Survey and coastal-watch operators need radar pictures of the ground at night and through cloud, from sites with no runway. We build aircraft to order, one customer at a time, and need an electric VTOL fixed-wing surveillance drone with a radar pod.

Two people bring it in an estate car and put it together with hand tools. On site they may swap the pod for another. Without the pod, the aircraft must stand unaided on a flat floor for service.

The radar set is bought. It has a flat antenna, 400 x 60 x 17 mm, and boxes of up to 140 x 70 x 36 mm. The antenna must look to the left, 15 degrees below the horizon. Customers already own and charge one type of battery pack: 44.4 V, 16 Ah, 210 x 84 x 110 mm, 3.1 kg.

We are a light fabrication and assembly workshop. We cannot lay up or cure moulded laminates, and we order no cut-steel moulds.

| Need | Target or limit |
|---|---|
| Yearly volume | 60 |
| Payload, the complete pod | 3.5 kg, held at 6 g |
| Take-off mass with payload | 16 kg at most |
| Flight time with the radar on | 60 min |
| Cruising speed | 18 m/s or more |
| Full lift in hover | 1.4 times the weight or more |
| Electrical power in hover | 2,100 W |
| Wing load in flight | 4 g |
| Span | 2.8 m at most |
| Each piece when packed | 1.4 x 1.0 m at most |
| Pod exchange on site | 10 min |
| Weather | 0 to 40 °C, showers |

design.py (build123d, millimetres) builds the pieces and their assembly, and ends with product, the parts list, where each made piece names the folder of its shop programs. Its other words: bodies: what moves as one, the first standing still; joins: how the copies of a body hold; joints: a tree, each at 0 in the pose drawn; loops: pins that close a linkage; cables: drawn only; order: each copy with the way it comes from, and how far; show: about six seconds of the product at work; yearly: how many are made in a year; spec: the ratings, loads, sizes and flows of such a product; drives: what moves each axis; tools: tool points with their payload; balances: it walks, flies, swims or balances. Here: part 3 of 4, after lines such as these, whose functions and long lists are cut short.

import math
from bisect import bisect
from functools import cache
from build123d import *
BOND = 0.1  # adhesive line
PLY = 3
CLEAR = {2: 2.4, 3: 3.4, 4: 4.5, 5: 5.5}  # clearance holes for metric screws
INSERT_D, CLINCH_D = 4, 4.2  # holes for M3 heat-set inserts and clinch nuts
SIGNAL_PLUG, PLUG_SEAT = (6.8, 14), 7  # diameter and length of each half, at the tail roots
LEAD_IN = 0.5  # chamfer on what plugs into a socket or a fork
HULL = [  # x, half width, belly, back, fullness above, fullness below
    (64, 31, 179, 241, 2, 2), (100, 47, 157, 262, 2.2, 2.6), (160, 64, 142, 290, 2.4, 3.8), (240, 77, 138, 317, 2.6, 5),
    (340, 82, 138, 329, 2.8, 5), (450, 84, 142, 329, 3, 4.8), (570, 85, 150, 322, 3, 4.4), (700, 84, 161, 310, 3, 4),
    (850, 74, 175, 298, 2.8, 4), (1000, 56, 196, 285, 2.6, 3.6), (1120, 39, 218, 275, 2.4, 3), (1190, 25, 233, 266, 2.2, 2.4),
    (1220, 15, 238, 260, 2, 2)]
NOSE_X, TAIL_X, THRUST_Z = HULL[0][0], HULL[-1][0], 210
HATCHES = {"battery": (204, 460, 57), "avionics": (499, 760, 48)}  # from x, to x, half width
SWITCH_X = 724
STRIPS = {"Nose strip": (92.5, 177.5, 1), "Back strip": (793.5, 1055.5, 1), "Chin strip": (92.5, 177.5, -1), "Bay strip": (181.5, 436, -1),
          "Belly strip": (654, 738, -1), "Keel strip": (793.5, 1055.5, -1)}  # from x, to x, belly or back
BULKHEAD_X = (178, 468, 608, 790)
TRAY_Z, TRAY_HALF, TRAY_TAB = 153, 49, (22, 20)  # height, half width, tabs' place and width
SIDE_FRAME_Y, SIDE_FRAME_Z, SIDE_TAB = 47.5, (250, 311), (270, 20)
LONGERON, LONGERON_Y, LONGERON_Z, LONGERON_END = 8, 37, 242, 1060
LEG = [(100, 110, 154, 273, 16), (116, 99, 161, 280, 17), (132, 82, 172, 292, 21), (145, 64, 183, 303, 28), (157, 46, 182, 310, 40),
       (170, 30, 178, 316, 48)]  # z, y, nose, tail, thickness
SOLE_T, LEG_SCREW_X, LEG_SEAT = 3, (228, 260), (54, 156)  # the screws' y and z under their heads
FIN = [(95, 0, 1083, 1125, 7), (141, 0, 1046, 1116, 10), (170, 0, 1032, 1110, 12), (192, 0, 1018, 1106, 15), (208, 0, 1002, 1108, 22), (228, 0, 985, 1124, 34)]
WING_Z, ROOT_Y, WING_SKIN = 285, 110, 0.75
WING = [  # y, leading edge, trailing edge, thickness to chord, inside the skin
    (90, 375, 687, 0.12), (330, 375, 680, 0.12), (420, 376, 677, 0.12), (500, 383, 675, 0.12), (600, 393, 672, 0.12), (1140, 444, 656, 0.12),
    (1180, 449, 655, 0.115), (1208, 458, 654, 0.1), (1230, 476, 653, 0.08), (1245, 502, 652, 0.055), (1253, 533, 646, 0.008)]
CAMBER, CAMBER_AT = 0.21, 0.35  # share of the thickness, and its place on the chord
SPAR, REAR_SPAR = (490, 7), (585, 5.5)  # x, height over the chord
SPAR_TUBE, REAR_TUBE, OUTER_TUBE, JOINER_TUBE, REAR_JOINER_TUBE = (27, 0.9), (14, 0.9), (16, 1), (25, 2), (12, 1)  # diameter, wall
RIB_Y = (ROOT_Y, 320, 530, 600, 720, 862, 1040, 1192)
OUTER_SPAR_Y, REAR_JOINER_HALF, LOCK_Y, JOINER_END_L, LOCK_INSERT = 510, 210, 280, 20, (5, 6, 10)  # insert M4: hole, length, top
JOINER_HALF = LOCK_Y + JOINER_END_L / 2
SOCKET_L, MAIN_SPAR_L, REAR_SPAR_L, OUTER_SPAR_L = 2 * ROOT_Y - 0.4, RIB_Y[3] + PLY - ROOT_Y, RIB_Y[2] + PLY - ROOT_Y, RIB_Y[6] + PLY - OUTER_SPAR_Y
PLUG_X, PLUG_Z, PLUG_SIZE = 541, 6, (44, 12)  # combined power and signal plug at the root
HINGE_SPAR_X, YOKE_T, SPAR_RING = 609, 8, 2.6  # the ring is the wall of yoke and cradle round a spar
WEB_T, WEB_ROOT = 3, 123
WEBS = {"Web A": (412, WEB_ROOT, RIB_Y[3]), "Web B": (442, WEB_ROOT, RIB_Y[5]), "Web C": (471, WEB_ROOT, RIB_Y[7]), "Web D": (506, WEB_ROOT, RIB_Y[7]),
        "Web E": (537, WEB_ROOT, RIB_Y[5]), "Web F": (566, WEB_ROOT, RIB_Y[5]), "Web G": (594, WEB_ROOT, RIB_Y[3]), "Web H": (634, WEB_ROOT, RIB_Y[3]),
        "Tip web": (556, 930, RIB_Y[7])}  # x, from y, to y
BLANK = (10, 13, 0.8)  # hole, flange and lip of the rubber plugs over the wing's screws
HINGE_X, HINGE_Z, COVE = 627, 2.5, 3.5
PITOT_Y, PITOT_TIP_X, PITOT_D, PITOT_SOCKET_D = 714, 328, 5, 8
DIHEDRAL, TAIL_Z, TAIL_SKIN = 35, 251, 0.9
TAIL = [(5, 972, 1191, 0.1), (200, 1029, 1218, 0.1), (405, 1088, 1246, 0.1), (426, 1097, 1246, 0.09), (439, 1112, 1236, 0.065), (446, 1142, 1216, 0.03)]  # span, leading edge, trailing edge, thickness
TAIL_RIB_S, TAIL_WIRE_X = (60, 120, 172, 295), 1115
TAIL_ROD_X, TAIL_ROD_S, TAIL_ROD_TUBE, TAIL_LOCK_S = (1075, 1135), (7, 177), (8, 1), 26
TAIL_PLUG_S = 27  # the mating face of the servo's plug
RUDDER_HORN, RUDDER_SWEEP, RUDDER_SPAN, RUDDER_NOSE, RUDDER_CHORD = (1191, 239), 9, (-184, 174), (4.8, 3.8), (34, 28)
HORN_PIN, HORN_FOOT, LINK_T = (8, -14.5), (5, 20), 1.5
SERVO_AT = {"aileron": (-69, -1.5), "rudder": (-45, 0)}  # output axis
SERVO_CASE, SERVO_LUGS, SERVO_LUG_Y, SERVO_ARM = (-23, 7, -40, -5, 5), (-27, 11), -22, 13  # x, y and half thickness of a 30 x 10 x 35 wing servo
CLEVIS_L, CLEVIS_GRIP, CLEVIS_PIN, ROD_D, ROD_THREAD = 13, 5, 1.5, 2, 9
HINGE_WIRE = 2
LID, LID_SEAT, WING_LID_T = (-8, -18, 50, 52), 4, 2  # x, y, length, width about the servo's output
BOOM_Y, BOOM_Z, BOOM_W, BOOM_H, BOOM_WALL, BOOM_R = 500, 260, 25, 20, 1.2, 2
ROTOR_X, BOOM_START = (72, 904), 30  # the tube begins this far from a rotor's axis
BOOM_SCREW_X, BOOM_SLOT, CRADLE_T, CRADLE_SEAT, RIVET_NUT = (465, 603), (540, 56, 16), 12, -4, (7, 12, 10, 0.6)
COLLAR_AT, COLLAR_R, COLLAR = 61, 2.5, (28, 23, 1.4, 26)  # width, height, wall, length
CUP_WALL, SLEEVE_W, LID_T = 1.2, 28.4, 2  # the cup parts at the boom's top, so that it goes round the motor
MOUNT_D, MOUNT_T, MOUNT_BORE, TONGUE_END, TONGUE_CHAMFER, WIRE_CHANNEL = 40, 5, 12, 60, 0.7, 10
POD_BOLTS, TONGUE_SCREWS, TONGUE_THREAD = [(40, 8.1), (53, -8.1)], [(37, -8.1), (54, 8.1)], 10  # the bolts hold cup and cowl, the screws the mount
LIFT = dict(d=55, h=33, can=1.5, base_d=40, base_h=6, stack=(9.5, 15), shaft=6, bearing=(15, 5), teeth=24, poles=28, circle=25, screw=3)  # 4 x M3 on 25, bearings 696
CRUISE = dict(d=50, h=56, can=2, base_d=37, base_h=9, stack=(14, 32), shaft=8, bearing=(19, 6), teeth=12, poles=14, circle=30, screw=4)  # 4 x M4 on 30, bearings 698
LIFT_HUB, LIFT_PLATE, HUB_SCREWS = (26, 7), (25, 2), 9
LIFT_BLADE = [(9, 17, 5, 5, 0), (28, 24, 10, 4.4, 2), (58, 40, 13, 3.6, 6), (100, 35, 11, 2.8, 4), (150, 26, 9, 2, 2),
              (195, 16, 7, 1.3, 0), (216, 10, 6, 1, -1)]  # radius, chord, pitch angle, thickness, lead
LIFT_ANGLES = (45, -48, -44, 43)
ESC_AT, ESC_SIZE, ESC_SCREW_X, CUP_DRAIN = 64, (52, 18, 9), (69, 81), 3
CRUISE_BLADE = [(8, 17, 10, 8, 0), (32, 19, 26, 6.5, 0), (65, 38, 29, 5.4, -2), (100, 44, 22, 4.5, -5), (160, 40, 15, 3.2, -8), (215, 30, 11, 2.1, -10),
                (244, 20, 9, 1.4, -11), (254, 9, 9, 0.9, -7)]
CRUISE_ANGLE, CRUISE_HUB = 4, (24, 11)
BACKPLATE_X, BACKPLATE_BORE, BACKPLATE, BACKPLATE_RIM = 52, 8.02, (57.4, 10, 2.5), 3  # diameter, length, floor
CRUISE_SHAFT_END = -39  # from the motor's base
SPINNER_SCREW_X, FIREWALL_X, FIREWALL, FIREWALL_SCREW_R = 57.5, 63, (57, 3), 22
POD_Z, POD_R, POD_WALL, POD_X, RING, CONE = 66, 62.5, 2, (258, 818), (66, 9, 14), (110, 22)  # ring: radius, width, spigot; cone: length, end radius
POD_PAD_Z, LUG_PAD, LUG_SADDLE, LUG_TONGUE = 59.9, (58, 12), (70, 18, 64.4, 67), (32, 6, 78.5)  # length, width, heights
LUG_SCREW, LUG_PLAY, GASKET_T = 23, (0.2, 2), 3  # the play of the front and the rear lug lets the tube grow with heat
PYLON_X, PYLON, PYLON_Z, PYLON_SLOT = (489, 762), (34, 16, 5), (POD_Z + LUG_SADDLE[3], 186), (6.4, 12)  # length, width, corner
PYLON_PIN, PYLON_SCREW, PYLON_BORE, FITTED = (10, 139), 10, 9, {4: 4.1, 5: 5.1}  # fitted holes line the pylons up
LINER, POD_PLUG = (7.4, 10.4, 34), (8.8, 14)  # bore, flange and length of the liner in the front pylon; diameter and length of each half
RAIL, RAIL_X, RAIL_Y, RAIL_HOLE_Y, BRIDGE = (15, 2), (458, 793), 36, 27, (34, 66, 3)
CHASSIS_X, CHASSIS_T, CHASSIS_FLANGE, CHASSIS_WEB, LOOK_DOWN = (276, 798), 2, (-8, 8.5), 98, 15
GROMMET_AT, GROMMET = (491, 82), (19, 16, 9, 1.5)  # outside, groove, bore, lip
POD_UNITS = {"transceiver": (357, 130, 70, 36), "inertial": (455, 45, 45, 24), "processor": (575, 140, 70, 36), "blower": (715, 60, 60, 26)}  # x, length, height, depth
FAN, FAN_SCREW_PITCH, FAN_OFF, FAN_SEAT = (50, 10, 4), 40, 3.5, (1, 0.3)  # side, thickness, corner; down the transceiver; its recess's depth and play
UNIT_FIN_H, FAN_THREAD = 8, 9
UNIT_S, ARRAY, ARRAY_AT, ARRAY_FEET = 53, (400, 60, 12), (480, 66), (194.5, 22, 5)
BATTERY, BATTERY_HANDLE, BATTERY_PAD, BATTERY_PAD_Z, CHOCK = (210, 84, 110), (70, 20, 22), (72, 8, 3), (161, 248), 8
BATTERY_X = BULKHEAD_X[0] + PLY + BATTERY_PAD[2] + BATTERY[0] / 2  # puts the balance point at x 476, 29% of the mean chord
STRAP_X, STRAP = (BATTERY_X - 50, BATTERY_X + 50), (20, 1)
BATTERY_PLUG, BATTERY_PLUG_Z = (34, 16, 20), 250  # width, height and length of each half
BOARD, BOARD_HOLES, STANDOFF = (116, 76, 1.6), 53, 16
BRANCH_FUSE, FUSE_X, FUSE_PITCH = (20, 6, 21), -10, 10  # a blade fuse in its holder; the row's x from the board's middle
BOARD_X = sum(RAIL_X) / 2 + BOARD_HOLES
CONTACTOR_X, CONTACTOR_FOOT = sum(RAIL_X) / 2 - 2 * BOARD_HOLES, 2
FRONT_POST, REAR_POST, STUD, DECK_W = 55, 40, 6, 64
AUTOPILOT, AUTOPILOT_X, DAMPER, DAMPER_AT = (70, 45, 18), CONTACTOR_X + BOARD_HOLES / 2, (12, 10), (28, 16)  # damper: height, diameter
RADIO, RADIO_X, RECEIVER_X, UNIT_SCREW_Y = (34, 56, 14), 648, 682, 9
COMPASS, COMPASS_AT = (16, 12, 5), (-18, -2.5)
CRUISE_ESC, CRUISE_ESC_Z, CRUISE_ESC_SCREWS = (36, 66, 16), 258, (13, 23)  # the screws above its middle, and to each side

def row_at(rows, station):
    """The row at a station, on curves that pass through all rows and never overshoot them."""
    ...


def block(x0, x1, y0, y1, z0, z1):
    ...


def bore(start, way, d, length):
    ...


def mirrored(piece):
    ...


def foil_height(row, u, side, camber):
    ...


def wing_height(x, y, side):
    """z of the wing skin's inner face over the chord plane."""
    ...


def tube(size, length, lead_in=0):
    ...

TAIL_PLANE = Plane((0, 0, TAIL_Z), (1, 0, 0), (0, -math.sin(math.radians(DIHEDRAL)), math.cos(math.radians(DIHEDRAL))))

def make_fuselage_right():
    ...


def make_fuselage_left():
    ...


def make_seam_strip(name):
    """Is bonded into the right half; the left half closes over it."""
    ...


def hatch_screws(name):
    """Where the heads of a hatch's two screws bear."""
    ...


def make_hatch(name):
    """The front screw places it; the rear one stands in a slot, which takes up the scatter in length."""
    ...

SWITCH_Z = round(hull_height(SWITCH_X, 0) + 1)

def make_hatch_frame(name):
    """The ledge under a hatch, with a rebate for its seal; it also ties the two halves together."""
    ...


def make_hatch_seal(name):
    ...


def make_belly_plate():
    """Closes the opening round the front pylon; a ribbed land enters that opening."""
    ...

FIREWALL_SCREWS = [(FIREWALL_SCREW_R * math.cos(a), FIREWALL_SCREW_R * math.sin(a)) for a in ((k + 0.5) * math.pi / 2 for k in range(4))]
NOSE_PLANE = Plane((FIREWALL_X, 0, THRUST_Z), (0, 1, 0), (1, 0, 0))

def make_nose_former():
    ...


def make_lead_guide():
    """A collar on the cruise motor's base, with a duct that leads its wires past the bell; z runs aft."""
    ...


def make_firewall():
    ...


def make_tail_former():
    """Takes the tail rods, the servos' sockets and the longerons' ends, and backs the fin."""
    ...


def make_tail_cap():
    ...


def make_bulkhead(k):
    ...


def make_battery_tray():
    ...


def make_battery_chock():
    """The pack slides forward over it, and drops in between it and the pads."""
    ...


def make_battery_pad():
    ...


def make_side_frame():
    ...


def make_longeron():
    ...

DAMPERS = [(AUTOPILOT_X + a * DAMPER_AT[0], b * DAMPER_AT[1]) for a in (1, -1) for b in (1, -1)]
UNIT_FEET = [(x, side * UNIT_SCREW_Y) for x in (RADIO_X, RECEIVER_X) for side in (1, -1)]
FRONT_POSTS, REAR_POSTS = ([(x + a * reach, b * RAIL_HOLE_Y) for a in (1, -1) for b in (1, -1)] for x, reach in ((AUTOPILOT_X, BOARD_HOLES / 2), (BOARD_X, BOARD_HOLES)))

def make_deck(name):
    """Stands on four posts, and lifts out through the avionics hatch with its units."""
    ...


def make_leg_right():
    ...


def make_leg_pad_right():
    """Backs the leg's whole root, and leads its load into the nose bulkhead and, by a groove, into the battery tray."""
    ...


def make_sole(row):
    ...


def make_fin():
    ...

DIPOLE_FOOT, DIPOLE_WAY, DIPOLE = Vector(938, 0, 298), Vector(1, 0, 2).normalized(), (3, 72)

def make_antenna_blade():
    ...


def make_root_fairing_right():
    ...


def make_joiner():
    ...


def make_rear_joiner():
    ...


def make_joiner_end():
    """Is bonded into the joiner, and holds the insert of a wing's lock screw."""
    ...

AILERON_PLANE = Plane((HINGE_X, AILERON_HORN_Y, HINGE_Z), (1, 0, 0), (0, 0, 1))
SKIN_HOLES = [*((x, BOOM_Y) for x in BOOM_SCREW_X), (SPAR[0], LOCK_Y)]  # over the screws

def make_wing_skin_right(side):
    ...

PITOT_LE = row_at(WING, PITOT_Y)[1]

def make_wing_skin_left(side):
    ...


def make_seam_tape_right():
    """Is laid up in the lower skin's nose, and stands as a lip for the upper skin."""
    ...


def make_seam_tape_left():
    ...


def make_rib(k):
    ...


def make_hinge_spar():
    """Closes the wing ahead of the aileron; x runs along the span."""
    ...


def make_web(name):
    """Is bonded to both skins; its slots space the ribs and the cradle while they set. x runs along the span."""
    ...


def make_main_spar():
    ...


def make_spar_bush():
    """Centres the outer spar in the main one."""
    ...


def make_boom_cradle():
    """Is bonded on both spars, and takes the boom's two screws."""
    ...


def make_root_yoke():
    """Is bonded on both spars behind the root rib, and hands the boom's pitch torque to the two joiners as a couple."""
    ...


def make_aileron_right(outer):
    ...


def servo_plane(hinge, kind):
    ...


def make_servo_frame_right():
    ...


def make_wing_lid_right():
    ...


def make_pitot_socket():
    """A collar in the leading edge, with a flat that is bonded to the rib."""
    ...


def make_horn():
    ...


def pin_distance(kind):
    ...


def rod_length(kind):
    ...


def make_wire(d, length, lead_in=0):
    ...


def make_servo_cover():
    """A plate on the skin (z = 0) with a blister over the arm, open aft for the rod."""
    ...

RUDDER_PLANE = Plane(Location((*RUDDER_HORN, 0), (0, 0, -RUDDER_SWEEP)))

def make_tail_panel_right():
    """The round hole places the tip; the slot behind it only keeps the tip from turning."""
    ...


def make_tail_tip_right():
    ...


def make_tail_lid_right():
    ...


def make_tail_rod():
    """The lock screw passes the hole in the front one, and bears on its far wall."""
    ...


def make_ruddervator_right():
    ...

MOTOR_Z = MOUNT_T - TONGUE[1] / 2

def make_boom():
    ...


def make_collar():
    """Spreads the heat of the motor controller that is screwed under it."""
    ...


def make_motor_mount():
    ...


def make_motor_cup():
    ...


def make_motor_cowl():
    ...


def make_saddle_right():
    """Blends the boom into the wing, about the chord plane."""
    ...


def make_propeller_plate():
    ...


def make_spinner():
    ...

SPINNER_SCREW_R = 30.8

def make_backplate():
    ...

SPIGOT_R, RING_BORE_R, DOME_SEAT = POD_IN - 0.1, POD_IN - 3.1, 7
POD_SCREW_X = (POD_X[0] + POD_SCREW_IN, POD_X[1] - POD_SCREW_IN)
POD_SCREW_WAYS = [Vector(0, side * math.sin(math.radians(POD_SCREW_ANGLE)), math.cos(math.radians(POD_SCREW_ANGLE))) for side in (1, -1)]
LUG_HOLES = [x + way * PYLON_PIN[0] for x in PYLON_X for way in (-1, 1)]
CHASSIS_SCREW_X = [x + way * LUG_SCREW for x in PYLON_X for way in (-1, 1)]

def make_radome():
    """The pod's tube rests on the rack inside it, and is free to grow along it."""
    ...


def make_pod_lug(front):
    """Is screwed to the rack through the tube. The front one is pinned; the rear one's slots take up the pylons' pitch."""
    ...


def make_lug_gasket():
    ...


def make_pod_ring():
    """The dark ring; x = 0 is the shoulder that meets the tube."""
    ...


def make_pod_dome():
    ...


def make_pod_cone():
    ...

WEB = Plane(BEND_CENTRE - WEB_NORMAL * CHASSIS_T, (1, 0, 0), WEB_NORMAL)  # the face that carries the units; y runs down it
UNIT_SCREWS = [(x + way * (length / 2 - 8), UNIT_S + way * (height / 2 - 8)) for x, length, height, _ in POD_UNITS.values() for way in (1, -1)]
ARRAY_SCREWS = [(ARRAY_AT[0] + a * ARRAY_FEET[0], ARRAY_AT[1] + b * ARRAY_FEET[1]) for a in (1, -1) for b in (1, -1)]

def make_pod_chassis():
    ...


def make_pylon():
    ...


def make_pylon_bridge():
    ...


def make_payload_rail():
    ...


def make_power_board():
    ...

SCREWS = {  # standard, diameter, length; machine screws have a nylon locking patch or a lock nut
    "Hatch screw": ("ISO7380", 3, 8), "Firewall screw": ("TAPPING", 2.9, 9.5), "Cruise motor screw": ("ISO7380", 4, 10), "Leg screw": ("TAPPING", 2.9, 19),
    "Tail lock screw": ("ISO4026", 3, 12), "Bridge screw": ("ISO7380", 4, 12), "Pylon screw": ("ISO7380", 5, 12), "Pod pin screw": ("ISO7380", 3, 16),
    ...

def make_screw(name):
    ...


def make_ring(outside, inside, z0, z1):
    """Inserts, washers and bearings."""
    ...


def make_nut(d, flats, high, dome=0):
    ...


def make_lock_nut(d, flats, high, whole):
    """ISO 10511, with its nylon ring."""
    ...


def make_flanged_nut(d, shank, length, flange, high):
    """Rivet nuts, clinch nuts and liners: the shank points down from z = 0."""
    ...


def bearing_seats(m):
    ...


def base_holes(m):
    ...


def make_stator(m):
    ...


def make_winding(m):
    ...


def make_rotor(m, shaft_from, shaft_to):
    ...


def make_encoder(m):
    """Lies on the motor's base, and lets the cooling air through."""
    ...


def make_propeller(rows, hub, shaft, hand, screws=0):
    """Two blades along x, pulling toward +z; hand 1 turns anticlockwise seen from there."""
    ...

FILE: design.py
def make_servo_case():
    x0, x1, y0, y1, half = SERVO_CASE
    with BuildPart() as case:
        add(block(x0, x1, y0, y1, -half, half))
        fillet(case.edges().filter_by(Axis.Y), 1.5)
        with BuildSketch():
            with Locations((sum(SERVO_LUGS) / 2, SERVO_LUG_Y)):
                SlotCenterToCenter(SERVO_LUGS[1] - SERVO_LUGS[0], 7)
            with Locations(*((x, SERVO_LUG_Y) for x in SERVO_LUGS)):
                Circle(1.2, mode=Mode.SUBTRACT)
        extrude(amount=1, both=True)
        add(bore((0, y1, 0), (0, -1, 0), 5.05, 5), mode=Mode.SUBTRACT)
    return case.part


def make_servo_output():
    """The 25-tooth spline with its arm."""
    with BuildPart() as output:
        with BuildSketch(Plane.XZ):
            Circle(3.5)
            with Locations((0, -SERVO_ARM / 2)):
                SlotCenterToCenter(SERVO_ARM, 4.6, rotation=90)
            with Locations((0, -SERVO_ARM)):
                Circle(CLEVIS_PIN / 2 + 0.03, mode=Mode.SUBTRACT)
        extrude(amount=LINK_T / 2, both=True)
        add(bore((0, 0, 0), (0, -1, 0), 5, 4.9 - SERVO_CASE[3]))
    return output.part


def make_clevis():
    with BuildPart() as clevis:
        with BuildSketch(Plane.XZ):
            with Locations((3, 0)):
                SlotCenterToCenter(6, 3.6)
            Circle(CLEVIS_PIN / 2, mode=Mode.SUBTRACT)
        extrude(amount=2, both=True)
        add(bore((6, 0, 0), (1, 0, 0), 3.4, CLEVIS_L - 6))
        add(block(-3, 5.5, -LINK_T / 2 - 0.1, LINK_T / 2 + 0.1, -3, 3), mode=Mode.SUBTRACT)
        add(bore((CLEVIS_L, 0, 0), (-1, 0, 0), ROD_D, CLEVIS_GRIP + 1.5), mode=Mode.SUBTRACT)
    return clevis.part


def make_unit(size, holes=(), corner=3, sockets=0):
    """A boxed unit standing on z = 0, with M3 holes in its foot and a row of sockets in its +x end."""
    with BuildPart() as unit:
        with BuildSketch():
            RectangleRounded(*size[:2], corner)
        extrude(amount=size[2])
        chamfer(unit.edges().group_by(Axis.Z)[-1], 1)
        for x, y in holes:
            add(bore((x, y, 0), (0, 0, 1), 3, 7), mode=Mode.SUBTRACT)
        if sockets:
            with BuildSketch(Plane((size[0] / 2, 0, size[2] / 2), (0, 1, 0), (1, 0, 0))):
                with GridLocations((size[1] - 2 * corner) / sockets, 1, sockets, 1):
                    Rectangle((size[1] - 2 * corner) / sockets - 2, 6)
            extrude(amount=-3, mode=Mode.SUBTRACT)
    return unit.part


def pod_unit_holes(name):
    _, length, height, _ = POD_UNITS[name]
    return [(way * (length / 2 - 8), way * (height / 2 - 8)) for way in (1, -1)]


FAN_HOLES = [(way * FAN_SCREW_PITCH / 2, FAN_OFF + way * FAN_SCREW_PITCH / 2) for way in (1, -1)]
FAN_FOOT, FAN_THREAD_TOP = (POD_UNITS["transceiver"][3] - down for down in (FAN_SEAT[0], UNIT_FIN_H))


def make_pod_unit(name):
    _, length, height, depth = POD_UNITS[name]
    with BuildPart() as unit:
        add(make_unit((length, height, depth), pod_unit_holes(name), sockets=2 * (name != "blower")))
        with BuildSketch(Plane.XY.offset(depth)):
            if name == "blower":
                Circle(height / 2 - 3)
                Circle(11, mode=Mode.SUBTRACT)
            elif name != "inertial":  # cooling fins
                with GridLocations(1, 7, 1, 8):
                    Rectangle(length, 4.5)
            else:
                Circle(8)
        extrude(amount=-1 if name == "inertial" else -UNIT_FIN_H, mode=Mode.SUBTRACT)
        if name == "transceiver":  # the fan's recess, and its M3 threads below the fins
            with BuildSketch(Plane((0, FAN_OFF, FAN_FOOT))):
                RectangleRounded(FAN[0] + 2 * FAN_SEAT[1], FAN[0] + 2 * FAN_SEAT[1], FAN[2])
            extrude(amount=FAN_SEAT[0], mode=Mode.SUBTRACT)
            for x, y in FAN_HOLES:
                add([bore((x, y, depth), (0, 0, -1), CLEAR[3], UNIT_FIN_H), bore((x, y, FAN_THREAD_TOP), (0, 0, -1), 3, FAN_THREAD)], mode=Mode.SUBTRACT)
    return unit.part


def make_fan():
    """Blows toward z = 0, into the transceiver's fins."""
    side, thick, corner = FAN
    with BuildPart() as fan:
        with BuildSketch():
            RectangleRounded(side, side, corner)
            Circle(side / 2 - 1, mode=Mode.SUBTRACT)
            Circle(side / 4)
            with GridLocations(FAN_SCREW_PITCH, FAN_SCREW_PITCH, 2, 2):
                Circle(CLEAR[3] / 2, mode=Mode.SUBTRACT)
        extrude(amount=thick)
        with BuildSketch():  # struts
            with PolarLocations(side / 4, 4):
                Rectangle(side / 2, 2)
        extrude(amount=1.5)
    return fan.part


ARRAY_HOLES = [(a * ARRAY_FEET[0], b * ARRAY_FEET[1]) for a in (1, -1) for b in (1, -1)]


def make_radar_antenna():
    with BuildPart() as array:
        with BuildSketch():
            with Locations(*ARRAY_HOLES):
                Circle(4)
                Circle(1.5, mode=Mode.SUBTRACT)
        extrude(amount=ARRAY_FEET[2])
        with BuildSketch(Plane.XY.offset(ARRAY_FEET[2])):
            Rectangle(*ARRAY[:2])
        extrude(amount=ARRAY[2])
    return array.part


def make_grommet():
    outside, groove, inside, lip = GROMMET
    with BuildPart() as grommet:
        add(make_ring(outside, inside, -CHASSIS_T - lip, lip))
        add(make_ring(outside, groove, -CHASSIS_T, 0), mode=Mode.SUBTRACT)
    return grommet.part


def make_edge_grommet():
    """Lines the boom's cable slot; z = 0 is the boom's top."""
    with BuildPart() as grommet:
        for grow, z0, z1, mode in ((3, 0, 1, Mode.ADD), (0, -BOOM_WALL, 0, Mode.ADD), (1.2, -BOOM_WALL - 1, -BOOM_WALL, Mode.ADD), (-3, -5, 1, Mode.SUBTRACT)):
            with BuildSketch(Plane.XY.offset(z0)):
                SlotOverall(BOOM_SLOT[1] + grow, BOOM_SLOT[2] + grow)
            extrude(amount=z1 - z0, mode=mode)
    return grommet.part


def make_blanking_plug():
    """z = 0 is the skin's inner face."""
    d, flange, lip = BLANK
    with BuildPart() as plug:
        with BuildSketch(Plane.XZ):
            Polygon((0, -lip), (d / 2, -lip), (d / 2 + 0.5, 0), (d / 2, 0), (d / 2, WING_SKIN), (flange / 2, WING_SKIN), (d / 2, WING_SKIN + lip), (0, WING_SKIN + lip), align=None)
        revolve(axis=Axis.Z)
    return plug.part


def make_battery():
    with BuildPart() as battery:
        Box(*BATTERY, align=(Align.CENTER, Align.CENTER, Align.MIN))
        fillet(battery.edges().filter_by(Axis.X), 3)
        length, width, high = BATTERY_HANDLE
        with BuildSketch(Plane.XZ):
            with Locations((0, BATTERY[2])):
                RectangleRounded(length, 2 * high, 12)
                RectangleRounded(length - 3, 2 * high - 3, 10.5, mode=Mode.SUBTRACT)
        extrude(amount=width / 2, both=True)
    return battery.part


def make_strap():
    _, w, h = BATTERY
    with BuildPart() as strap:
        with BuildSketch(Plane.YZ):
            with Locations((0, (h - PLY) / 2)):
                RectangleRounded(w + 2 * STRAP[1], h + PLY + 2 * STRAP[1], 2)
                Rectangle(w, h + PLY, mode=Mode.SUBTRACT)
        extrude(amount=STRAP[0] / 2, both=True)
    return strap.part


def make_plug_half(size, length, male):
    """The mating face is z = 0; the body lies behind it, toward -z."""
    with BuildPart() as half:
        Box(*size, length, align=(Align.CENTER, Align.CENTER, Align.MAX))
        with BuildSketch():  # the two cut corners key it
            RectangleRounded(size[0] - 3, size[1] - 3 + 0.04 * male, 2)
            with GridLocations(size[0] - 3, 1, 2, 1), Locations((0, size[1] / 2 - 1.5)):
                RegularPolygon(3, 4, mode=Mode.SUBTRACT)
        extrude(amount=6 if male else -6.5, mode=Mode.ADD if male else Mode.SUBTRACT)
    return half.part


def make_signal_plug(size, male, tight=-0.02):
    """The mating face is z = 0; a flat keys it. At the tail roots both halves are bonded in while they are mated."""
    d, length = size
    with BuildPart() as half:
        Cylinder(d / 2, length, align=(Align.CENTER, Align.CENTER, Align.MAX))
        with BuildSketch():
            Circle(d / 2 - 1.1 + tight * male)
            with Locations((0, 0.6 - tight * male)):
                Rectangle(d, d - 2, mode=Mode.INTERSECT)
        extrude(amount=5 if male else -5.5, mode=Mode.ADD if male else Mode.SUBTRACT)
    return half.part


def make_contactor():
    with BuildPart() as contactor:
        with BuildSketch():
            with Locations((-5, 0)):
                RectangleRounded(70, 64, 3, align=(Align.MIN, Align.CENTER))
            with Locations(*((x - CONTACTOR_X, y) for x, y in FRONT_POSTS)):
                Circle(CLEAR[3] / 2, mode=Mode.SUBTRACT)
        extrude(amount=CONTACTOR_FOOT)
        with Locations((35, 0, 0)):
            add(make_unit((56, 44, 20)))
    return contactor.part


def make_standoff(high, across, sides):
    """M3, a stud at z = 0 and a thread in the other end: spacers, and with no sides gel dampers."""
    with BuildPart() as standoff:
        with BuildSketch():
            RegularPolygon(across / 2, sides, major_radius=False) if sides else Circle(across / 2)
        extrude(amount=high)
        add(bore((0, 0, 0), (0, 0, -1), 3, STUD))
        add(bore((0, 0, high), (0, 0, -1), 3, min(high / 2, 7)), mode=Mode.SUBTRACT)
    return standoff.part


FOOT_HOLES = [(0, UNIT_SCREW_Y), (0, -UNIT_SCREW_Y)]
RECEIVER_Z = 32


def make_receiver():
    with BuildPart() as receiver:
        add(make_unit((16, 26, 9), FOOT_HOLES))
        Cylinder(4, RECEIVER_Z, align=(Align.CENTER, Align.CENTER, Align.MIN))
        add(bore((0, 0, RECEIVER_Z), (0, 0, 1), 50, 14))
        fillet(receiver.edges().sort_by(Axis.Z)[-1], 6)
    return receiver.part


def make_switch():
    """z = 0 is the underside of its panel."""
    with BuildPart() as switch:
        Box(13, 8, 12, align=(Align.CENTER, Align.CENTER, Align.MAX))
        add([bore((0, 0, 0), (0, 0, 1), 6, 8), bore((0, 0, 7), (0, 0, 1), 2.8, 10)])
    return switch.part


def make_air_probe():
    with BuildPart() as probe:
        add(tube((PITOT_D, 1.5), PITOT_LE + 29 - PITOT_TIP_X))
        chamfer(probe.edges().group_by(Axis.Z)[0].sort_by(SortBy.RADIUS)[-1], 1)
    return probe.part


# ---------------------------------------------------------------- where the copies stand: right before left, front before rear
def at(origin, z=(0, 0, 1), x=None):
    return Plane(origin, x_dir=x, z_dir=z).location


def other_side(plane):
    """The place of the same piece on the left."""
    flip = lambda v: (v.X, -v.Y, v.Z)
    return Plane(flip(plane.origin), flip(plane.x_dir), flip(plane.z_dir))

def cover_plane(base, hinge, kind, rows, camber, skin):
    """Tangent to the lower skin, under the servo's arm."""
    def under(dx, dy):
        x, y, _ = base.to_local_coords(hinge.from_local_coords((SERVO_AT[kind][0] + 2 + dx, dy, 0)))
        row = row_at(rows, y)
        return base.from_local_coords((x, y, -foil_height(row, (x - row[1]) / (row[2] - row[1]), -1, camber) - skin - BOND))
    aft, out = under(5, 0) - under(-5, 0), under(0, 5) - under(0, -5)
    return Plane(under(0, 0), aft, aft.cross(out))


def link_place(kind):
    """At the servo arm's pin, with x along the pushrod."""
    x, z = SERVO_AT[kind][0], SERVO_AT[kind][1] - SERVO_ARM
    return Pos(x, 0, z) * Rot(0, -math.degrees(math.atan2(HORN_PIN[1] - z, HORN_PIN[0] - x)), 0)


SIDES = (1, -1)
X, Y, Z = Vector(1, 0, 0), Vector(0, 1, 0), Vector(0, 0, 1)
ON_WING = Pos(0, 0, WING_Z)
WING_PLANE = Plane.XY.offset(WING_Z)
RIGHT_AILERON, RIGHT_RUDDER = Plane(ON_WING * AILERON_PLANE.location), Plane(TAIL_PLANE.location * RUDDER_PLANE.location)
KINDS = ("aileron", "aileron", "rudder", "rudder")
HINGES = [RIGHT_AILERON, other_side(RIGHT_AILERON), RIGHT_RUDDER, other_side(RIGHT_RUDDER)]
SERVOS = [servo_plane(hinge, kind) for hinge, kind in zip(HINGES, KINDS)]
LINKS = [hinge.location * link_place(kind) for hinge, kind in zip(HINGES, KINDS)]
LINK_ENDS = [end for link, kind in zip(LINKS, KINDS) for end in (link, link * Pos(pin_distance(kind), 0, 0) * Rot(0, 0, 180))]
COVERS = [p for right in (cover_plane(WING_PLANE, RIGHT_AILERON, "aileron", WING, CAMBER, WING_SKIN),
                          cover_plane(TAIL_PLANE, RIGHT_RUDDER, "rudder", TAIL, 0, TAIL_SKIN)) for p in (right, other_side(right))]
TAILS = [TAIL_PLANE, other_side(TAIL_PLANE)]
BOOMS = [Pos(0, side * BOOM_Y, BOOM_Z) for side in SIDES]
ENDS = [boom * Pos(x, 0, 0) * Rot(0, 0, turn) for boom in BOOMS for x, turn in zip(ROTOR_X, (0, 180))]
MOTORS = [end * Pos(0, 0, MOTOR_Z) for end in ENDS]
ROTORS = [Pos(motor.position) * Rot(0, 0, angle) for motor, angle in zip(MOTORS, LIFT_ANGLES)]
HUBS = [rotor * Pos(0, 0, LIFT["h"]) for rotor in ROTORS]
HUB_TOP = LIFT_HUB[1] + LIFT_PLATE[1]
CRUISE_MOTOR = NOSE_PLANE.offset(FIREWALL[1]).location
SPINNING = Pos(0, 0, THRUST_Z) * Rot(-CRUISE_ANGLE, 0, 0) * Plane.YZ.location  # z aft from the spinner's tip, x along the blades
FORWARD = SPINNING * Pos(0, 0, BACKPLATE_X) * Rot(180, 0, 0)
ON_POD = Pos(0, 0, POD_Z)
ON_WEB = ON_POD * WEB.location
ON_TRANSCEIVER = ON_WEB * Pos(POD_UNITS["transceiver"][0], UNIT_S, 0)
BOARD_Z = PYLON_Z[1] + STANDOFF
BOARD_TOP = BOARD_Z + BOARD[2]
PILOT_DECK_Z, RADIO_DECK_Z = PYLON_Z[1] + CONTACTOR_FOOT + FRONT_POST, BOARD_TOP + REAR_POST
PILOT_FOOT, RADIO_FOOT = PILOT_DECK_Z + PLY + DAMPER[0], RADIO_DECK_Z + PLY
JOINER_ENDS = [Plane((SPAR[0], side * LOCK_Y, WING_Z + SPAR[1]), -X, Y).location for side in SIDES]
SIGNAL_PLUGS = [tail.location * at((TAIL_WIRE_X, side * TAIL_PLUG_S, 0), Y * side, X) for tail, side in zip(TAILS, SIDES)]
POD_PLUG_AT = Vector(PYLON_X[0], 0, POD_Z + POD_PAD_Z)  # flush with the rack's flange, so that the rack slides in with its socket
TAIL_CAP = Vector(TAIL_X + BOND, 0, sum(HULL[-1][2:4]) / 2)
COMPASS_FOOT = TAIL_CAP + (COMPASS_AT[0], 0, COMPASS_AT[1])
CRUISE_ESC_HOLES = [(CRUISE_ESC_SCREWS[0], side * CRUISE_ESC_SCREWS[1]) for side in SIDES]
BLANKS = [at((x, side * y, WING_Z + z), (z - wing_height(x + 1, y, 1), side * (z - wing_height(x, y + 1, 1)), 1))
          for side in SIDES for x, y in SKIN_HOLES for z in [wing_height(x, y, 1)]]
ESC_HOLES = [(x - ESC_AT - ESC_SIZE[0] / 2, 0) for x in ESC_SCREW_X]
BATTERY_Z, BATTERY_PLUG_X = TRAY_Z + PLY, BULKHEAD_X[1] - 3
HATCH_SEATS = [seat for name in HATCHES for seat in hatch_screws(name)]
LOCKS = [tail.location * Pos(TAIL_ROD_X[0], side * TAIL_LOCK_S, 0) for tail, side in zip(TAILS, SIDES)]
TAIL_LOCK_TOP = SCREWS["Tail lock screw"][2] - math.sqrt((TAIL_ROD_TUBE[0] / 2 - TAIL_ROD_TUBE[1]) ** 2 - 1.15 ** 2)  # the rim of its tip bears inside the rod
WIRE_LENGTH = {"aileron": RIB_Y[7] + PLY - RIB_Y[3], "rudder": RUDDER_SPAN[1] - RUDDER_SPAN[0] + 16}
SENSOR, SENSOR_AT = (18, 14, 8), SERVOS[1].from_local_coords((-8, 33, SERVO_CASE[4]))  # on the left aileron's servo, under its lid


def along_span(spar, y0, y1):
    """A tube that runs from y0 to y1 on both sides, with its y up."""
    return [Plane((spar[0], side * y0, WING_Z + spar[1]), (-side, 0, 0), (0, side * (y1 - y0), 0)).location for side in SIDES]


def ribs(k):
    return [ON_WING * Plane.XZ.offset(-y).location for y in (RIB_Y[k] + PLY, -RIB_Y[k])]


def spanwise(x, thickness):
    """A flat piece that stands along the span, on both sides."""
    return [at((x + thickness * (side < 0), 0, WING_Z), X * side, Y * side) for side in SIDES]


def copies(piece, places):
    return [place * piece for place in places]


def screws(name, places):
    return copies(make_screw(name), places)


if __name__ == "__main__":
    short_insert, insert = make_ring(INSERT_D, 3, -3, 0), make_ring(INSERT_D, 3, -4, 0)
    clinch_nut = make_flanged_nut(3, CLINCH_D, 0.9, 6.3, 1.5)
    lift_bearing, cruise_bearing = (make_ring(m["bearing"][0], m["shaft"] + 0.04, 0, m["bearing"][1]) for m in (LIFT, CRUISE))
    assembly = Compound(children=[
        Pos() * make_fuselage_right(),  # Fuselage right-1
        Pos() * make_fuselage_left(),  # Fuselage left-1
        Plane.YZ.offset(BULKHEAD_X[0]).location * make_bulkhead(0),  # Nose bulkhead-1
        Plane.YZ.offset(BULKHEAD_X[1]).location * make_bulkhead(1),  # Main bulkhead-1
        Plane.YZ.offset(BULKHEAD_X[2]).location * make_bulkhead(2),  # Spar bulkhead-1
        Plane.YZ.offset(BULKHEAD_X[3]).location * make_bulkhead(3),  # Rear bulkhead-1
        Pos(0, 0, TRAY_Z) * make_battery_tray(),  # Battery tray-1
        Pos(BATTERY_X + (BATTERY[0] + CHOCK) / 2 + 0.2, 0, BATTERY_Z + CHOCK / 2) * make_battery_chock(),  # Battery chock-1
        *copies(make_battery_pad(), [at((BULKHEAD_X[0] + PLY, 0, z), X, Y) for z in BATTERY_PAD_Z]),  # Battery pad
        Pos() * make_seam_strip("Nose strip"),  # Nose strip-1
        Pos() * make_seam_strip("Back strip"),  # Back strip-1
        Pos() * make_seam_strip("Chin strip"),  # Chin strip-1
        Pos() * make_seam_strip("Bay strip"),  # Bay strip-1
        Pos() * make_seam_strip("Belly strip"),  # Belly strip-1
        Pos() * make_seam_strip("Keel strip"),  # Keel strip-1
        *copies(make_side_frame(), [Plane.XZ.offset(-side * SIDE_FRAME_Y - PLY / 2).location for side in SIDES]),  # Side frame
        *copies(make_longeron(), [Pos(BULKHEAD_X[1], side * LONGERON_Y, LONGERON_Z) for side in SIDES]),  # Longeron
        Pos(0, 0, PILOT_DECK_Z) * make_deck("autopilot"),  # Autopilot deck-1
        Pos(0, 0, RADIO_DECK_Z) * make_deck("radio"),  # Radio deck-1
        Pos() * make_nose_former(),  # Nose former-1
        NOSE_PLANE.location * make_firewall(),  # Firewall-1
        Pos() * make_tail_former(),  # Tail former-1
        Pos(TAIL_CAP) * make_tail_cap(),  # Tail cap-1
        Pos(COMPASS_FOOT) * make_unit(COMPASS, corner=2),  # Compass-1
        Pos() * make_hatch("battery"),  # Battery hatch-1
        Pos() * make_hatch("avionics"),  # Avionics hatch-1
        Pos() * make_hatch_frame("battery"),  # Battery hatch frame-1
        Pos() * make_hatch_frame("avionics"),  # Avionics hatch frame-1
        Pos() * make_hatch_seal("battery"),  # Battery hatch seal-1
        Pos() * make_hatch_seal("avionics"),  # Avionics hatch seal-1
        Pos() * make_belly_plate(),  # Belly plate-1
        Pos() * make_leg_right(),  # Leg right-1
        Pos() * mirrored(make_leg_right()),  # Leg left-1
        Pos() * make_leg_pad_right(),  # Leg pad right-1
        Pos() * mirrored(make_leg_pad_right()),  # Leg pad left-1
        *copies(make_sole(LEG[0]), [Pos(LEG[0][2], side * LEG[0][1], LEG[0][0] - SOLE_T) for side in SIDES]),  # Leg sole
        Pos() * make_fin(),  # Ventral fin-1
        Pos(FIN[0][2], 0, FIN[0][0] - SOLE_T) * make_sole(FIN[0]),  # Fin sole-1
        Pos() * make_antenna_blade(),  # Antenna blade-1
        at(DIPOLE_FOOT, DIPOLE_WAY) * make_wire(*DIPOLE),  # Dipole-1
        Pos() * make_root_fairing_right(),  # Root fairing right-1
        Pos() * mirrored(make_root_fairing_right()),  # Root fairing left-1
        along_span(SPAR, -SOCKET_L / 2, 0)[0] * tube(SPAR_TUBE, SOCKET_L),  # Main socket-1
        along_span(REAR_SPAR, -SOCKET_L / 2, 0)[0] * tube(REAR_TUBE, SOCKET_L),  # Rear socket-1
        along_span(SPAR, -JOINER_HALF, 0)[0] * make_joiner(),  # Main joiner-1
        *copies(make_joiner_end(), JOINER_ENDS),  # Joiner end
        *copies(make_ring(LOCK_INSERT[0], 4, -LOCK_INSERT[1], 0), [Pos(end.position + Z * LOCK_INSERT[2]) for end in JOINER_ENDS]),  # Joiner insert
        along_span(REAR_SPAR, -REAR_JOINER_HALF, 0)[0] * make_rear_joiner(),  # Rear joiner-1
        *copies(insert, [Pos(x, y, z - 3.2) for x, y, z in HATCH_SEATS]),  # Hatch insert
        *screws("Hatch screw", map(Pos, HATCH_SEATS)),  # Hatch screw
        *screws("Leg screw", [at((x, side * LEG_SEAT[0], LEG_SEAT[1]), (0, -side, 1)) for side in SIDES for x in LEG_SCREW_X]),  # Leg screw

        ON_WING * make_wing_skin_right(1),  # Upper skin right-1
        ON_WING * make_wing_skin_right(-1),  # Lower skin right-1
        ON_WING * make_wing_skin_left(1),  # Upper skin left-1
        ON_WING * make_wing_skin_left(-1),  # Lower skin left-1
        *copies(make_rib(0), ribs(0)),  # Root rib
        *copies(make_rib(1), ribs(1)),  # Inner rib
        *copies(make_rib(2), ribs(2)),  # Boom rib
        *copies(make_rib(3), ribs(3)),  # Aileron rib
        *copies(make_rib(4), ribs(4)),  # Probe rib
        *copies(make_rib(5), ribs(5)),  # Servo rib
        *copies(make_rib(6), ribs(6)),  # Outer rib
        *copies(make_rib(7), ribs(7)),  # Tip rib
        *copies(make_hinge_spar(), spanwise(HINGE_SPAR_X, PLY)),  # Hinge spar
        *copies(make_web("Web A"), spanwise(WEBS["Web A"][0], WEB_T)),  # Web A
        *copies(make_web("Web B"), spanwise(WEBS["Web B"][0], WEB_T)),  # Web B
        *copies(make_web("Web C"), spanwise(WEBS["Web C"][0], WEB_T)),  # Web C
        *copies(make_web("Web D"), spanwise(WEBS["Web D"][0], WEB_T)),  # Web D
        *copies(make_web("Web E"), spanwise(WEBS["Web E"][0], WEB_T)),  # Web E
        *copies(make_web("Web F"), spanwise(WEBS["Web F"][0], WEB_T)),  # Web F
        *copies(make_web("Web G"), spanwise(WEBS["Web G"][0], WEB_T)),  # Web G
        *copies(make_web("Web H"), spanwise(WEBS["Web H"][0], WEB_T)),  # Web H
        *copies(make_web("Tip web"), spanwise(WEBS["Tip web"][0], WEB_T)),  # Tip web
        ON_WING * make_seam_tape_right(),  # Seam tape right-1
        ON_WING * make_seam_tape_left(),  # Seam tape left-1
        *copies(make_root_yoke(), [ON_WING * Plane.XZ.offset(-side * (ROOT_Y + PLY + YOKE_T / 2) - YOKE_T / 2).location for side in SIDES]),  # Root yoke
        *copies(make_blanking_plug(), BLANKS),  # Blanking plug
        *copies(make_main_spar(), along_span(SPAR, ROOT_Y, RIB_Y[3])),  # Main spar
        *copies(tube(REAR_TUBE, REAR_SPAR_L), along_span(REAR_SPAR, ROOT_Y, RIB_Y[2])),  # Rear spar
        *copies(tube(OUTER_TUBE, OUTER_SPAR_L), along_span(SPAR, OUTER_SPAR_Y, RIB_Y[6])),  # Outer spar
        *copies(make_spar_bush(), along_span(SPAR, OUTER_SPAR_Y, RIB_Y[6])),  # Spar bush
        *copies(make_boom_cradle(), [ON_WING * Plane.XZ.offset(-side * BOOM_Y - CRADLE_T / 2).location for side in SIDES]),  # Boom cradle
        ON_WING * make_servo_frame_right(),  # Servo frame right-1
        ON_WING * mirrored(make_servo_frame_right()),  # Servo frame left-1
        ON_WING * make_wing_lid_right(),  # Wing lid right-1
        ON_WING * mirrored(make_wing_lid_right()),  # Wing lid left-1
        HINGES[0].location * make_aileron_right(False),  # Inner aileron right-1
        HINGES[0].location * make_aileron_right(True),  # Outer aileron right-1
        HINGES[1].location * mirrored(make_aileron_right(False)),  # Inner aileron left-1
        HINGES[1].location * mirrored(make_aileron_right(True)),  # Outer aileron left-1
        *copies(make_wire(HINGE_WIRE, WIRE_LENGTH["aileron"], LEAD_IN), along_span((HINGE_X, HINGE_Z), RIB_Y[3], RIB_Y[7])),  # Aileron wire
        Pos(PITOT_LE, -PITOT_Y, WING_Z) * make_pitot_socket(),  # Probe socket-1
        at((PITOT_TIP_X, -PITOT_Y, WING_Z), X) * make_air_probe(),  # Air probe-1
        Pos(SENSOR_AT) * make_unit(SENSOR, corner=2),  # Airspeed sensor-1
        *copies(make_plug_half(PLUG_SIZE, 13, False), [at((PLUG_X, side * (ROOT_Y - 0.2), WING_Z + PLUG_Z), Y * side, X * -side) for side in SIDES]),  # Root socket
        *copies(make_plug_half(PLUG_SIZE, 12, True), [at((PLUG_X, side * ROOT_Y, WING_Z + PLUG_Z), Y * -side, X * side) for side in SIDES]),  # Root plug
        *screws("Wing lock screw", [Pos(SPAR[0], side * LOCK_Y, WING_Z + SPAR[1] + SPAR_TUBE[0] / 2) for side in SIDES]),  # Wing lock screw

        TAILS[0].location * make_tail_panel_right(),  # Tail panel right-1
        TAILS[1].location * mirrored(make_tail_panel_right()),  # Tail panel left-1
        TAILS[0].location * make_tail_tip_right(),  # Tail tip right-1
        TAILS[1].location * mirrored(make_tail_tip_right()),  # Tail tip left-1
        TAILS[0].location * make_tail_lid_right(),  # Tail lid right-1
        TAILS[1].location * mirrored(make_tail_lid_right()),  # Tail lid left-1
        HINGES[2].location * make_ruddervator_right(),  # Ruddervator right-1
        HINGES[3].location * mirrored(make_ruddervator_right()),  # Ruddervator left-1
        *copies(make_wire(HINGE_WIRE, WIRE_LENGTH["rudder"], LEAD_IN), [h.location * at((0, side * (RUDDER_SPAN[1] + 6), 0), Y * -side) for h, side in zip(HINGES[2:], SIDES)]),  # Rudder wire
        *copies(make_tail_rod(), [t.location * at((x, side * TAIL_ROD_S[0], 0), Y * side, Z) for t, side in zip(TAILS, SIDES) for x in TAIL_ROD_X]),  # Tail rod
        *copies(insert, [lock * Pos(0, 0, 9.5) for lock in LOCKS]),  # Tail insert
        *screws("Tail lock screw", [lock * Pos(0, 0, TAIL_LOCK_TOP) for lock in LOCKS]),  # Tail lock screw
        *copies(make_signal_plug(SIGNAL_PLUG, False), SIGNAL_PLUGS),  # Signal socket
        *copies(make_signal_plug(SIGNAL_PLUG, True), [place * Rot(0, 180, 0) for place in SIGNAL_PLUGS]),  # Signal plug

        *copies(make_servo_case(), [servo.location * Rot(180 * (k % 2), 0, 0) for k, servo in enumerate(SERVOS)]),  # Servo case
        *copies(make_servo_output(), [servo.location * Rot(0, 0, 180 * (k % 2)) for k, servo in enumerate(SERVOS)]),  # Servo output
        *screws("Servo screw", [s.location * Pos(x, side * SERVO_LUG_Y, LID_SEAT) for s, side in zip(SERVOS, SIDES * 2) for x in SERVO_LUGS]),  # Servo screw
        *copies(make_horn(), [hinge.location * Plane.XZ.offset(-LINK_T / 2).location for hinge in HINGES]),  # Horn
        *copies(make_wire(ROD_D, rod_length("aileron")), [link * at(X * (pin_distance("aileron") - rod_length("aileron")) / 2, X) for link in LINKS[:2]]),  # Aileron pushrod
        *copies(make_wire(ROD_D, rod_length("rudder")), [link * at(X * (pin_distance("rudder") - rod_length("rudder")) / 2, X) for link in LINKS[2:]]),  # Rudder pushrod
        *copies(make_clevis(), LINK_ENDS),  # Clevis
        *copies(make_nut(ROD_D, 4, 1.6), [end * at(X * CLEVIS_L, X, Y) for end in LINK_ENDS]),  # Lock nut
        *copies(make_wire(CLEVIS_PIN, 4), [end * at((0, -2, 0), Y) for end in LINK_ENDS]),  # Clevis pin
        *copies(make_servo_cover(), [cover.location for cover in COVERS]),  # Servo cover

        *copies(make_boom(), BOOMS),  # Boom
        ON_WING * make_saddle_right(),  # Saddle right-1
        ON_WING * mirrored(make_saddle_right()),  # Saddle left-1
        *copies(make_flanged_nut(5, *RIVET_NUT), [boom * Pos(x, 0, BOOM_H / 2) for boom in BOOMS for x in BOOM_SCREW_X]),  # Rivet nut
        *screws("Boom screw", [Pos(x, side * BOOM_Y, WING_Z + CRADLE_SEAT) for side in SIDES for x in BOOM_SCREW_X]),  # Boom screw
        *copies(make_edge_grommet(), [boom * Pos(BOOM_SLOT[0], 0, BOOM_H / 2) for boom in BOOMS]),  # Boom grommet
        *copies(make_collar(), [end * Pos(COLLAR_AT, 0, 0) for end in ENDS]),  # Collar
        *copies(make_unit(ESC_SIZE, ESC_HOLES, 2), [end * at((ESC_AT + ESC_SIZE[0] / 2, 0, BOOM_H / 2 - BOOM_WALL), -Z, X) for end in ENDS]),  # Lift controller
        *screws("Collar screw", [end * Pos(x, 0, COLLAR[1] / 2) for end in ENDS for x in ESC_SCREW_X]),  # Collar screw
        *copies(make_motor_mount(), ENDS),  # Motor mount
        *screws("Tongue screw", [end * Pos(x, y, BOOM_H / 2) for end in ENDS for x, y in TONGUE_SCREWS]),  # Tongue screw
        *copies(make_motor_cup(), ENDS),  # Motor cup
        *copies(make_motor_cowl(), ENDS),  # Motor cowl
        *copies(short_insert, [end * Pos(x, y, -BOOM_H / 2) for end in ENDS for x, y in POD_BOLTS]),  # Cup insert
        *screws("Mount bolt", [end * Pos(x, y, BOOM_H / 2 + LID_T) for end in ENDS for x, y in POD_BOLTS]),  # Mount bolt
        *copies(make_stator(LIFT), MOTORS),  # Lift stator
        *copies(make_winding(LIFT), MOTORS),  # Lift winding
        *copies(lift_bearing, [motor * Pos(0, 0, z) for motor in MOTORS for z in bearing_seats(LIFT)]),  # Lift bearing
        *copies(make_rotor(LIFT, 0.1, LIFT["h"] + HUB_TOP + 6), ROTORS),  # Lift rotor
        *copies(make_ring(8.8, 5, 0.7, 1.4), ROTORS),  # Lift shaft clip
        *screws("Lift motor screw", [motor * at((x, y, -MOUNT_T), -Z) for motor in MOTORS for x, y in base_holes(LIFT)]),  # Lift motor screw
        *copies(make_propeller(LIFT_BLADE, LIFT_HUB, LIFT["shaft"], 1, HUB_SCREWS), HUBS[::3]),  # Anticlockwise propeller
        *copies(make_propeller(LIFT_BLADE, LIFT_HUB, LIFT["shaft"], -1, HUB_SCREWS), HUBS[1:3]),  # Clockwise propeller
        *copies(make_propeller_plate(), [hub * Pos(0, 0, LIFT_HUB[1]) for hub in HUBS]),  # Propeller plate
        *screws("Propeller screw", [hub * Pos(0, side * HUB_SCREWS, HUB_TOP) for hub in HUBS for side in SIDES]),  # Propeller screw
        *copies(make_nut(6, 10, 4.8, 12), [hub * Pos(0, 0, HUB_TOP) for hub in HUBS]),  # Propeller nut

        CRUISE_MOTOR * make_stator(CRUISE),  # Cruise stator-1
        CRUISE_MOTOR * make_winding(CRUISE),  # Cruise winding-1
        CRUISE_MOTOR * make_encoder(CRUISE),  # Cruise encoder-1
        CRUISE_MOTOR * make_lead_guide(),  # Lead guide-1
        *copies(cruise_bearing, [CRUISE_MOTOR * Pos(0, 0, z) for z in bearing_seats(CRUISE)]),  # Cruise bearing
        CRUISE_MOTOR * make_rotor(CRUISE, CRUISE_SHAFT_END, CRUISE["h"]),  # Cruise rotor-1
        *screws("Cruise motor screw", [NOSE_PLANE.location * at((x, y, 0), -Z) for x, y in base_holes(CRUISE)]),  # Cruise motor screw
        *screws("Firewall screw", [NOSE_PLANE.location * at((x, y, 0), -Z) for x, y in FIREWALL_SCREWS]),  # Firewall screw
        SPINNING * Pos(0, 0, BACKPLATE_X) * make_backplate(),  # Backplate-1
        FORWARD * make_propeller(CRUISE_BLADE, CRUISE_HUB, CRUISE["shaft"], 1),  # Cruise propeller-1
        FORWARD * Pos(0, 0, CRUISE_HUB[1]) * make_ring(16, 8.4, 0, 1.6),  # Cruise washer-1
        FORWARD * Pos(0, 0, CRUISE_HUB[1] + 1.6) * make_lock_nut(8, 13, 6.8, 9.2),  # Cruise nut-1
        SPINNING * make_spinner(),  # Spinner-1
        *screws("Spinner screw", [SPINNING * at((0, side * SPINNER_SCREW_R, SPINNER_SCREW_X), Y * side) for side in SIDES]),  # Spinner screw
        at((BULKHEAD_X[0], 0, CRUISE_ESC_Z), -X, Z) * make_unit(CRUISE_ESC, CRUISE_ESC_HOLES),  # Cruise controller-1
        *screws("Controller screw", [at((BULKHEAD_X[0] + PLY, y, CRUISE_ESC_Z + z), X) for z, y in CRUISE_ESC_HOLES]),  # Controller screw

        Pos(BATTERY_X, 0, BATTERY_Z) * make_battery(),  # Battery-1
        *copies(make_strap(), [Pos(x, 0, BATTERY_Z) for x in STRAP_X]),  # Battery strap
        at((BATTERY_PLUG_X, 0, BATTERY_PLUG_Z), -X, -Y) * make_plug_half(BATTERY_PLUG[:2], BATTERY_PLUG[2], False),  # Battery socket-1
        at((BATTERY_PLUG_X, 0, BATTERY_PLUG_Z), X, Y) * make_plug_half(BATTERY_PLUG[:2], BATTERY_PLUG[2], True),  # Battery plug-1
        Pos(BOARD_X, 0, BOARD_Z) * make_power_board(),  # Power board-1
        *copies(make_unit(BRANCH_FUSE, corner=2), [Pos(BOARD_X + FUSE_X, k * FUSE_PITCH, BOARD_TOP) for k in range(-2, 3)]),  # Branch fuse
        *copies(make_standoff(STANDOFF, 5, 6), [Pos(x, y, PYLON_Z[1]) for x, y in REAR_POSTS]),  # Standoff
        *copies(make_standoff(REAR_POST, 5, 6), [Pos(x, y, BOARD_TOP) for x, y in REAR_POSTS]),  # Rear post
        Pos(CONTACTOR_X, 0, PYLON_Z[1]) * make_contactor(),  # Contactor-1
        *copies(make_standoff(FRONT_POST, 5, 6), [Pos(x, y, PYLON_Z[1] + CONTACTOR_FOOT) for x, y in FRONT_POSTS]),  # Front post
        *screws("Post screw", [Pos(x, y, z + PLY) for posts, z in ((FRONT_POSTS, PILOT_DECK_Z), (REAR_POSTS, RADIO_DECK_Z)) for x, y in posts]),  # Post screw
        *copies(make_standoff(*DAMPER, 0), [at((x, y, PILOT_FOOT), -Z) for x, y in DAMPERS]),  # Damper
        Pos(AUTOPILOT_X, 0, PILOT_FOOT) * make_unit(AUTOPILOT, [(x - AUTOPILOT_X, y) for x, y in DAMPERS], sockets=4),  # Autopilot-1
        Pos(RADIO_X, 0, RADIO_FOOT) * make_unit(RADIO, FOOT_HOLES, sockets=3),  # Data radio-1
        Pos(RECEIVER_X, 0, RADIO_FOOT) * make_receiver(),  # Satellite receiver-1
        *screws("Deck screw", [at((x, y, z), -Z) for feet, z in ((DAMPERS, PILOT_DECK_Z), (UNIT_FEET, RADIO_DECK_Z)) for x, y in feet]),  # Deck screw
        Pos(SWITCH_X, 0, SWITCH_Z - 4) * make_switch(),  # Arming switch-1
        Pos(SWITCH_X, 0, SWITCH_Z) * make_nut(6, 10, 3.2),  # Switch nut-1

        *copies(make_payload_rail(), [Pos(sum(RAIL_X) / 2, side * RAIL_Y, PYLON_Z[1] - RAIL[1]) * Rot(0, 0, 180 * (side > 0)) for side in SIDES]),  # Payload rail

        *copies(clinch_nut, [at((x, y, PYLON_Z[1] - RAIL[1]), -Z) for x, y in FRONT_POSTS + REAR_POSTS]),  # Rail nut
        *copies(make_pylon_bridge(), [Pos(x, 0, PYLON_Z[1]) for x in PYLON_X]),  # Pylon bridge
        *screws("Bridge screw", [Pos(x, side * RAIL_HOLE_Y, PYLON_Z[1] + BRIDGE[2]) for x in PYLON_X for side in SIDES]),  # Bridge screw
        *copies(make_lock_nut(4, 7, 3.2, 5), [at((x, side * RAIL_HOLE_Y, PYLON_Z[1] - RAIL[1]), -Z) for x in PYLON_X for side in SIDES]),  # Bridge nut
        *copies(make_pylon(), [Pos(x, 0, PYLON_Z[0]) for x in PYLON_X]),  # Pylon
        *screws("Pylon screw", [Pos(x + way * PYLON_SCREW, 0, PYLON_Z[1] + BRIDGE[2]) for x in PYLON_X for way in SIDES]),  # Pylon screw
        Pos(PYLON_X[0], 0, PYLON_Z[1] + BRIDGE[2]) * make_flanged_nut(LINER[0], PYLON_BORE - BOND, LINER[2], LINER[1], 1),  # Cable liner-1
        *screws("Pod pin screw", [at((x, PYLON[1] / 2, PYLON_PIN[1]), Y) for x in LUG_HOLES]),  # Pod pin screw
        Pos(PYLON_X[0], 0, POD_Z) * make_pod_lug(True),  # Front lug-1
        Pos(PYLON_X[1], 0, POD_Z) * make_pod_lug(False),  # Rear lug-1
        *copies(make_lug_gasket(), [Pos(x, 0, POD_Z + LUG_SADDLE[2] - GASKET_T) for x in PYLON_X]),  # Lug gasket
        Pos(POD_PLUG_AT) * make_signal_plug(POD_PLUG, False),  # Pod socket-1
        Pos(POD_PLUG_AT) * Rot(0, 180, 0) * make_signal_plug(POD_PLUG, True, 0.02),  # Pod plug-1
        ON_POD * make_radome(),  # Radome-1
        Pos(POD_X[0], 0, POD_Z) * make_pod_ring(),  # Pod ring-1
        Pos(POD_X[0] - RING[1], 0, POD_Z) * make_pod_dome(),  # Pod dome-1
        Pos(POD_X[1], 0, POD_Z) * make_pod_cone(),  # Pod cone-1
        *copies(insert, [at(Vector(POD_SCREW_X[1], 0, POD_Z) + way * (SPIGOT_R - 0.5), way) for way in POD_SCREW_WAYS]),  # Cone insert
        *screws("Pod shell screw", [at(Vector(x, 0, POD_Z) + way * POD_R, way) for x in POD_SCREW_X for way in POD_SCREW_WAYS]),  # Pod shell screw
        ON_POD * make_pod_chassis(),  # Pod chassis-1
        *copies(clinch_nut, [at((x, 0, POD_Z + POD_PAD_Z - CHASSIS_T), -Z) for x in CHASSIS_SCREW_X]),  # Clinch nut
        ON_WEB * Pos(*GROMMET_AT, 0) * make_grommet(),  # Grommet-1
        *screws("Chassis screw", [Pos(x, 0, POD_Z + LUG_SADDLE[3]) for x in CHASSIS_SCREW_X]),  # Chassis screw
        ON_WEB * Pos(POD_UNITS["inertial"][0], UNIT_S, 0) * make_pod_unit("inertial"),  # Inertial unit-1
        ON_TRANSCEIVER * make_pod_unit("transceiver"),  # Radar transceiver-1
        ON_TRANSCEIVER * Pos(0, FAN_OFF, FAN_FOOT) * make_fan(),  # Transceiver fan-1
        *screws("Fan screw", [ON_TRANSCEIVER * Pos(x, y, FAN_FOOT + FAN[1]) for x, y in FAN_HOLES]),  # Fan screw
        ON_WEB * Pos(POD_UNITS["processor"][0], UNIT_S, 0) * make_pod_unit("processor"),  # Radar processor-1
        ON_WEB * Pos(POD_UNITS["blower"][0], UNIT_S, 0) * make_pod_unit("blower"),  # Pod blower-1
        ON_WEB * at((*ARRAY_AT, -CHASSIS_T), -Z, X) * make_radar_antenna(),  # Radar antenna-1
        *screws("Rack screw", [ON_WEB * at((x, s, -CHASSIS_T), -Z) for x, s in UNIT_SCREWS] + [ON_WEB * Pos(x, s, 0) for x, s in ARRAY_SCREWS]),  # Rack screw
    ])


# ---------------------------------------------------------------- what is made and what is bought
PAINT, DARK = "#d9dde1 paint", "#22262c plastic"
WORDS = ("right", "left")
MADE = {  # material, finish: names
    ("ASA", "#d9dde1 plastic"): ["Fuselage right", "Fuselage left", "Upper skin right", "Lower skin right", "Upper skin left", "Lower skin left", "Radome"],
    ("PA12", PAINT): ["Tail cap", "Battery hatch", "Avionics hatch", "Belly plate", "Ventral fin", "Antenna blade", "Motor cup", "Motor cowl", "Pod dome", "Pod cone",
                      *(f"{name} {word}" for name in ("Leg", "Root fairing", "Inner aileron", "Outer aileron", "Tail panel", "Tail tip", "Tail lid", "Ruddervator",
                                                      "Wing lid", "Saddle") for word in WORDS)],
    ("PA12", "#e8e6e0 plastic"): ["Nose former", "Tail former", "Battery hatch frame", "Avionics hatch frame", "Spar bush", "Joiner end", "Lead guide", *STRIPS,
                                  *(f"{name} {word}" for name in ("Leg pad", "Servo frame") for word in WORDS)],
    ("PA12", "#22262c paint"): ["Spinner", "Servo cover", "Probe socket"],
    ("plywood", "plywood"): ["Nose bulkhead", "Main bulkhead", "Spar bulkhead", "Rear bulkhead", "Battery tray", "Side frame", "Autopilot deck", "Radio deck", "Hinge spar",
                             *(RIBS := ["Root rib", "Inner rib", "Boom rib", "Aileron rib", "Probe rib", "Servo rib", "Outer rib", "Tip rib"])],
    ("spruce", "spruce"): ["Longeron", "Battery chock"],
    ("foam", "#e6e2d4 foam"): list(WEBS),
    ("foam", "black foam"): ["Lug gasket"],
    ("rubber EPDM", "black rubber"): ["Leg sole", "Fin sole", "Battery pad"],
    ("phenolic laminate", DARK): ["Horn"],
    ("aluminium 7075-T6", "aluminium"): ["Main socket", "Rear socket", "Main joiner", "Rear joiner", "Main spar", "Rear spar", "Outer spar", "Tail rod"],
    ("aluminium 6061-T6", "aluminium"): ["Firewall", "Boom cradle", "Root yoke", "Motor mount", "Propeller plate", "Payload rail", "Pylon bridge"],
    ("aluminium 6061-T6", "#8d939b aluminium"): ["Collar"],
    ("aluminium 6061-T6", "#1c2028 aluminium"): ["Backplate", "Pod ring"],
    ("aluminium 6061-T6", PAINT): ["Boom", "Pylon", "Front lug", "Rear lug"],
    ("aluminium 5052-H32", "aluminium"): ["Pod chassis"],
    ("stainless steel 304", "stainless steel"): ["Aileron wire", "Rudder wire", "Aileron pushrod", "Rudder pushrod"],
    ("FR4", "green"): ["Power board"]}


def thread(d, start, end, male=False):
    return {"male": male, "d": d, "pitch": {2: 0.4, 3: 0.5, 4: 0.7, 5: 0.8, 6: 1, 8: 1.25}[d], "from": list(start), "to": list(end)}


def tapped(holes, d=3, z0=0, z1=7):
    return [thread(d, (x, y, z0), (x, y, z1)) for x, y in holes]


def unit(name, grams, finish=DARK, threads=()):
    return {"bought": name, "grams": grams, "finish": finish, **({"threads": list(threads)} if threads else {})}


LIFT_MOTOR = "brushless outrunner motor 5015, 200 rpm/V, 44.4 V 1400 W"
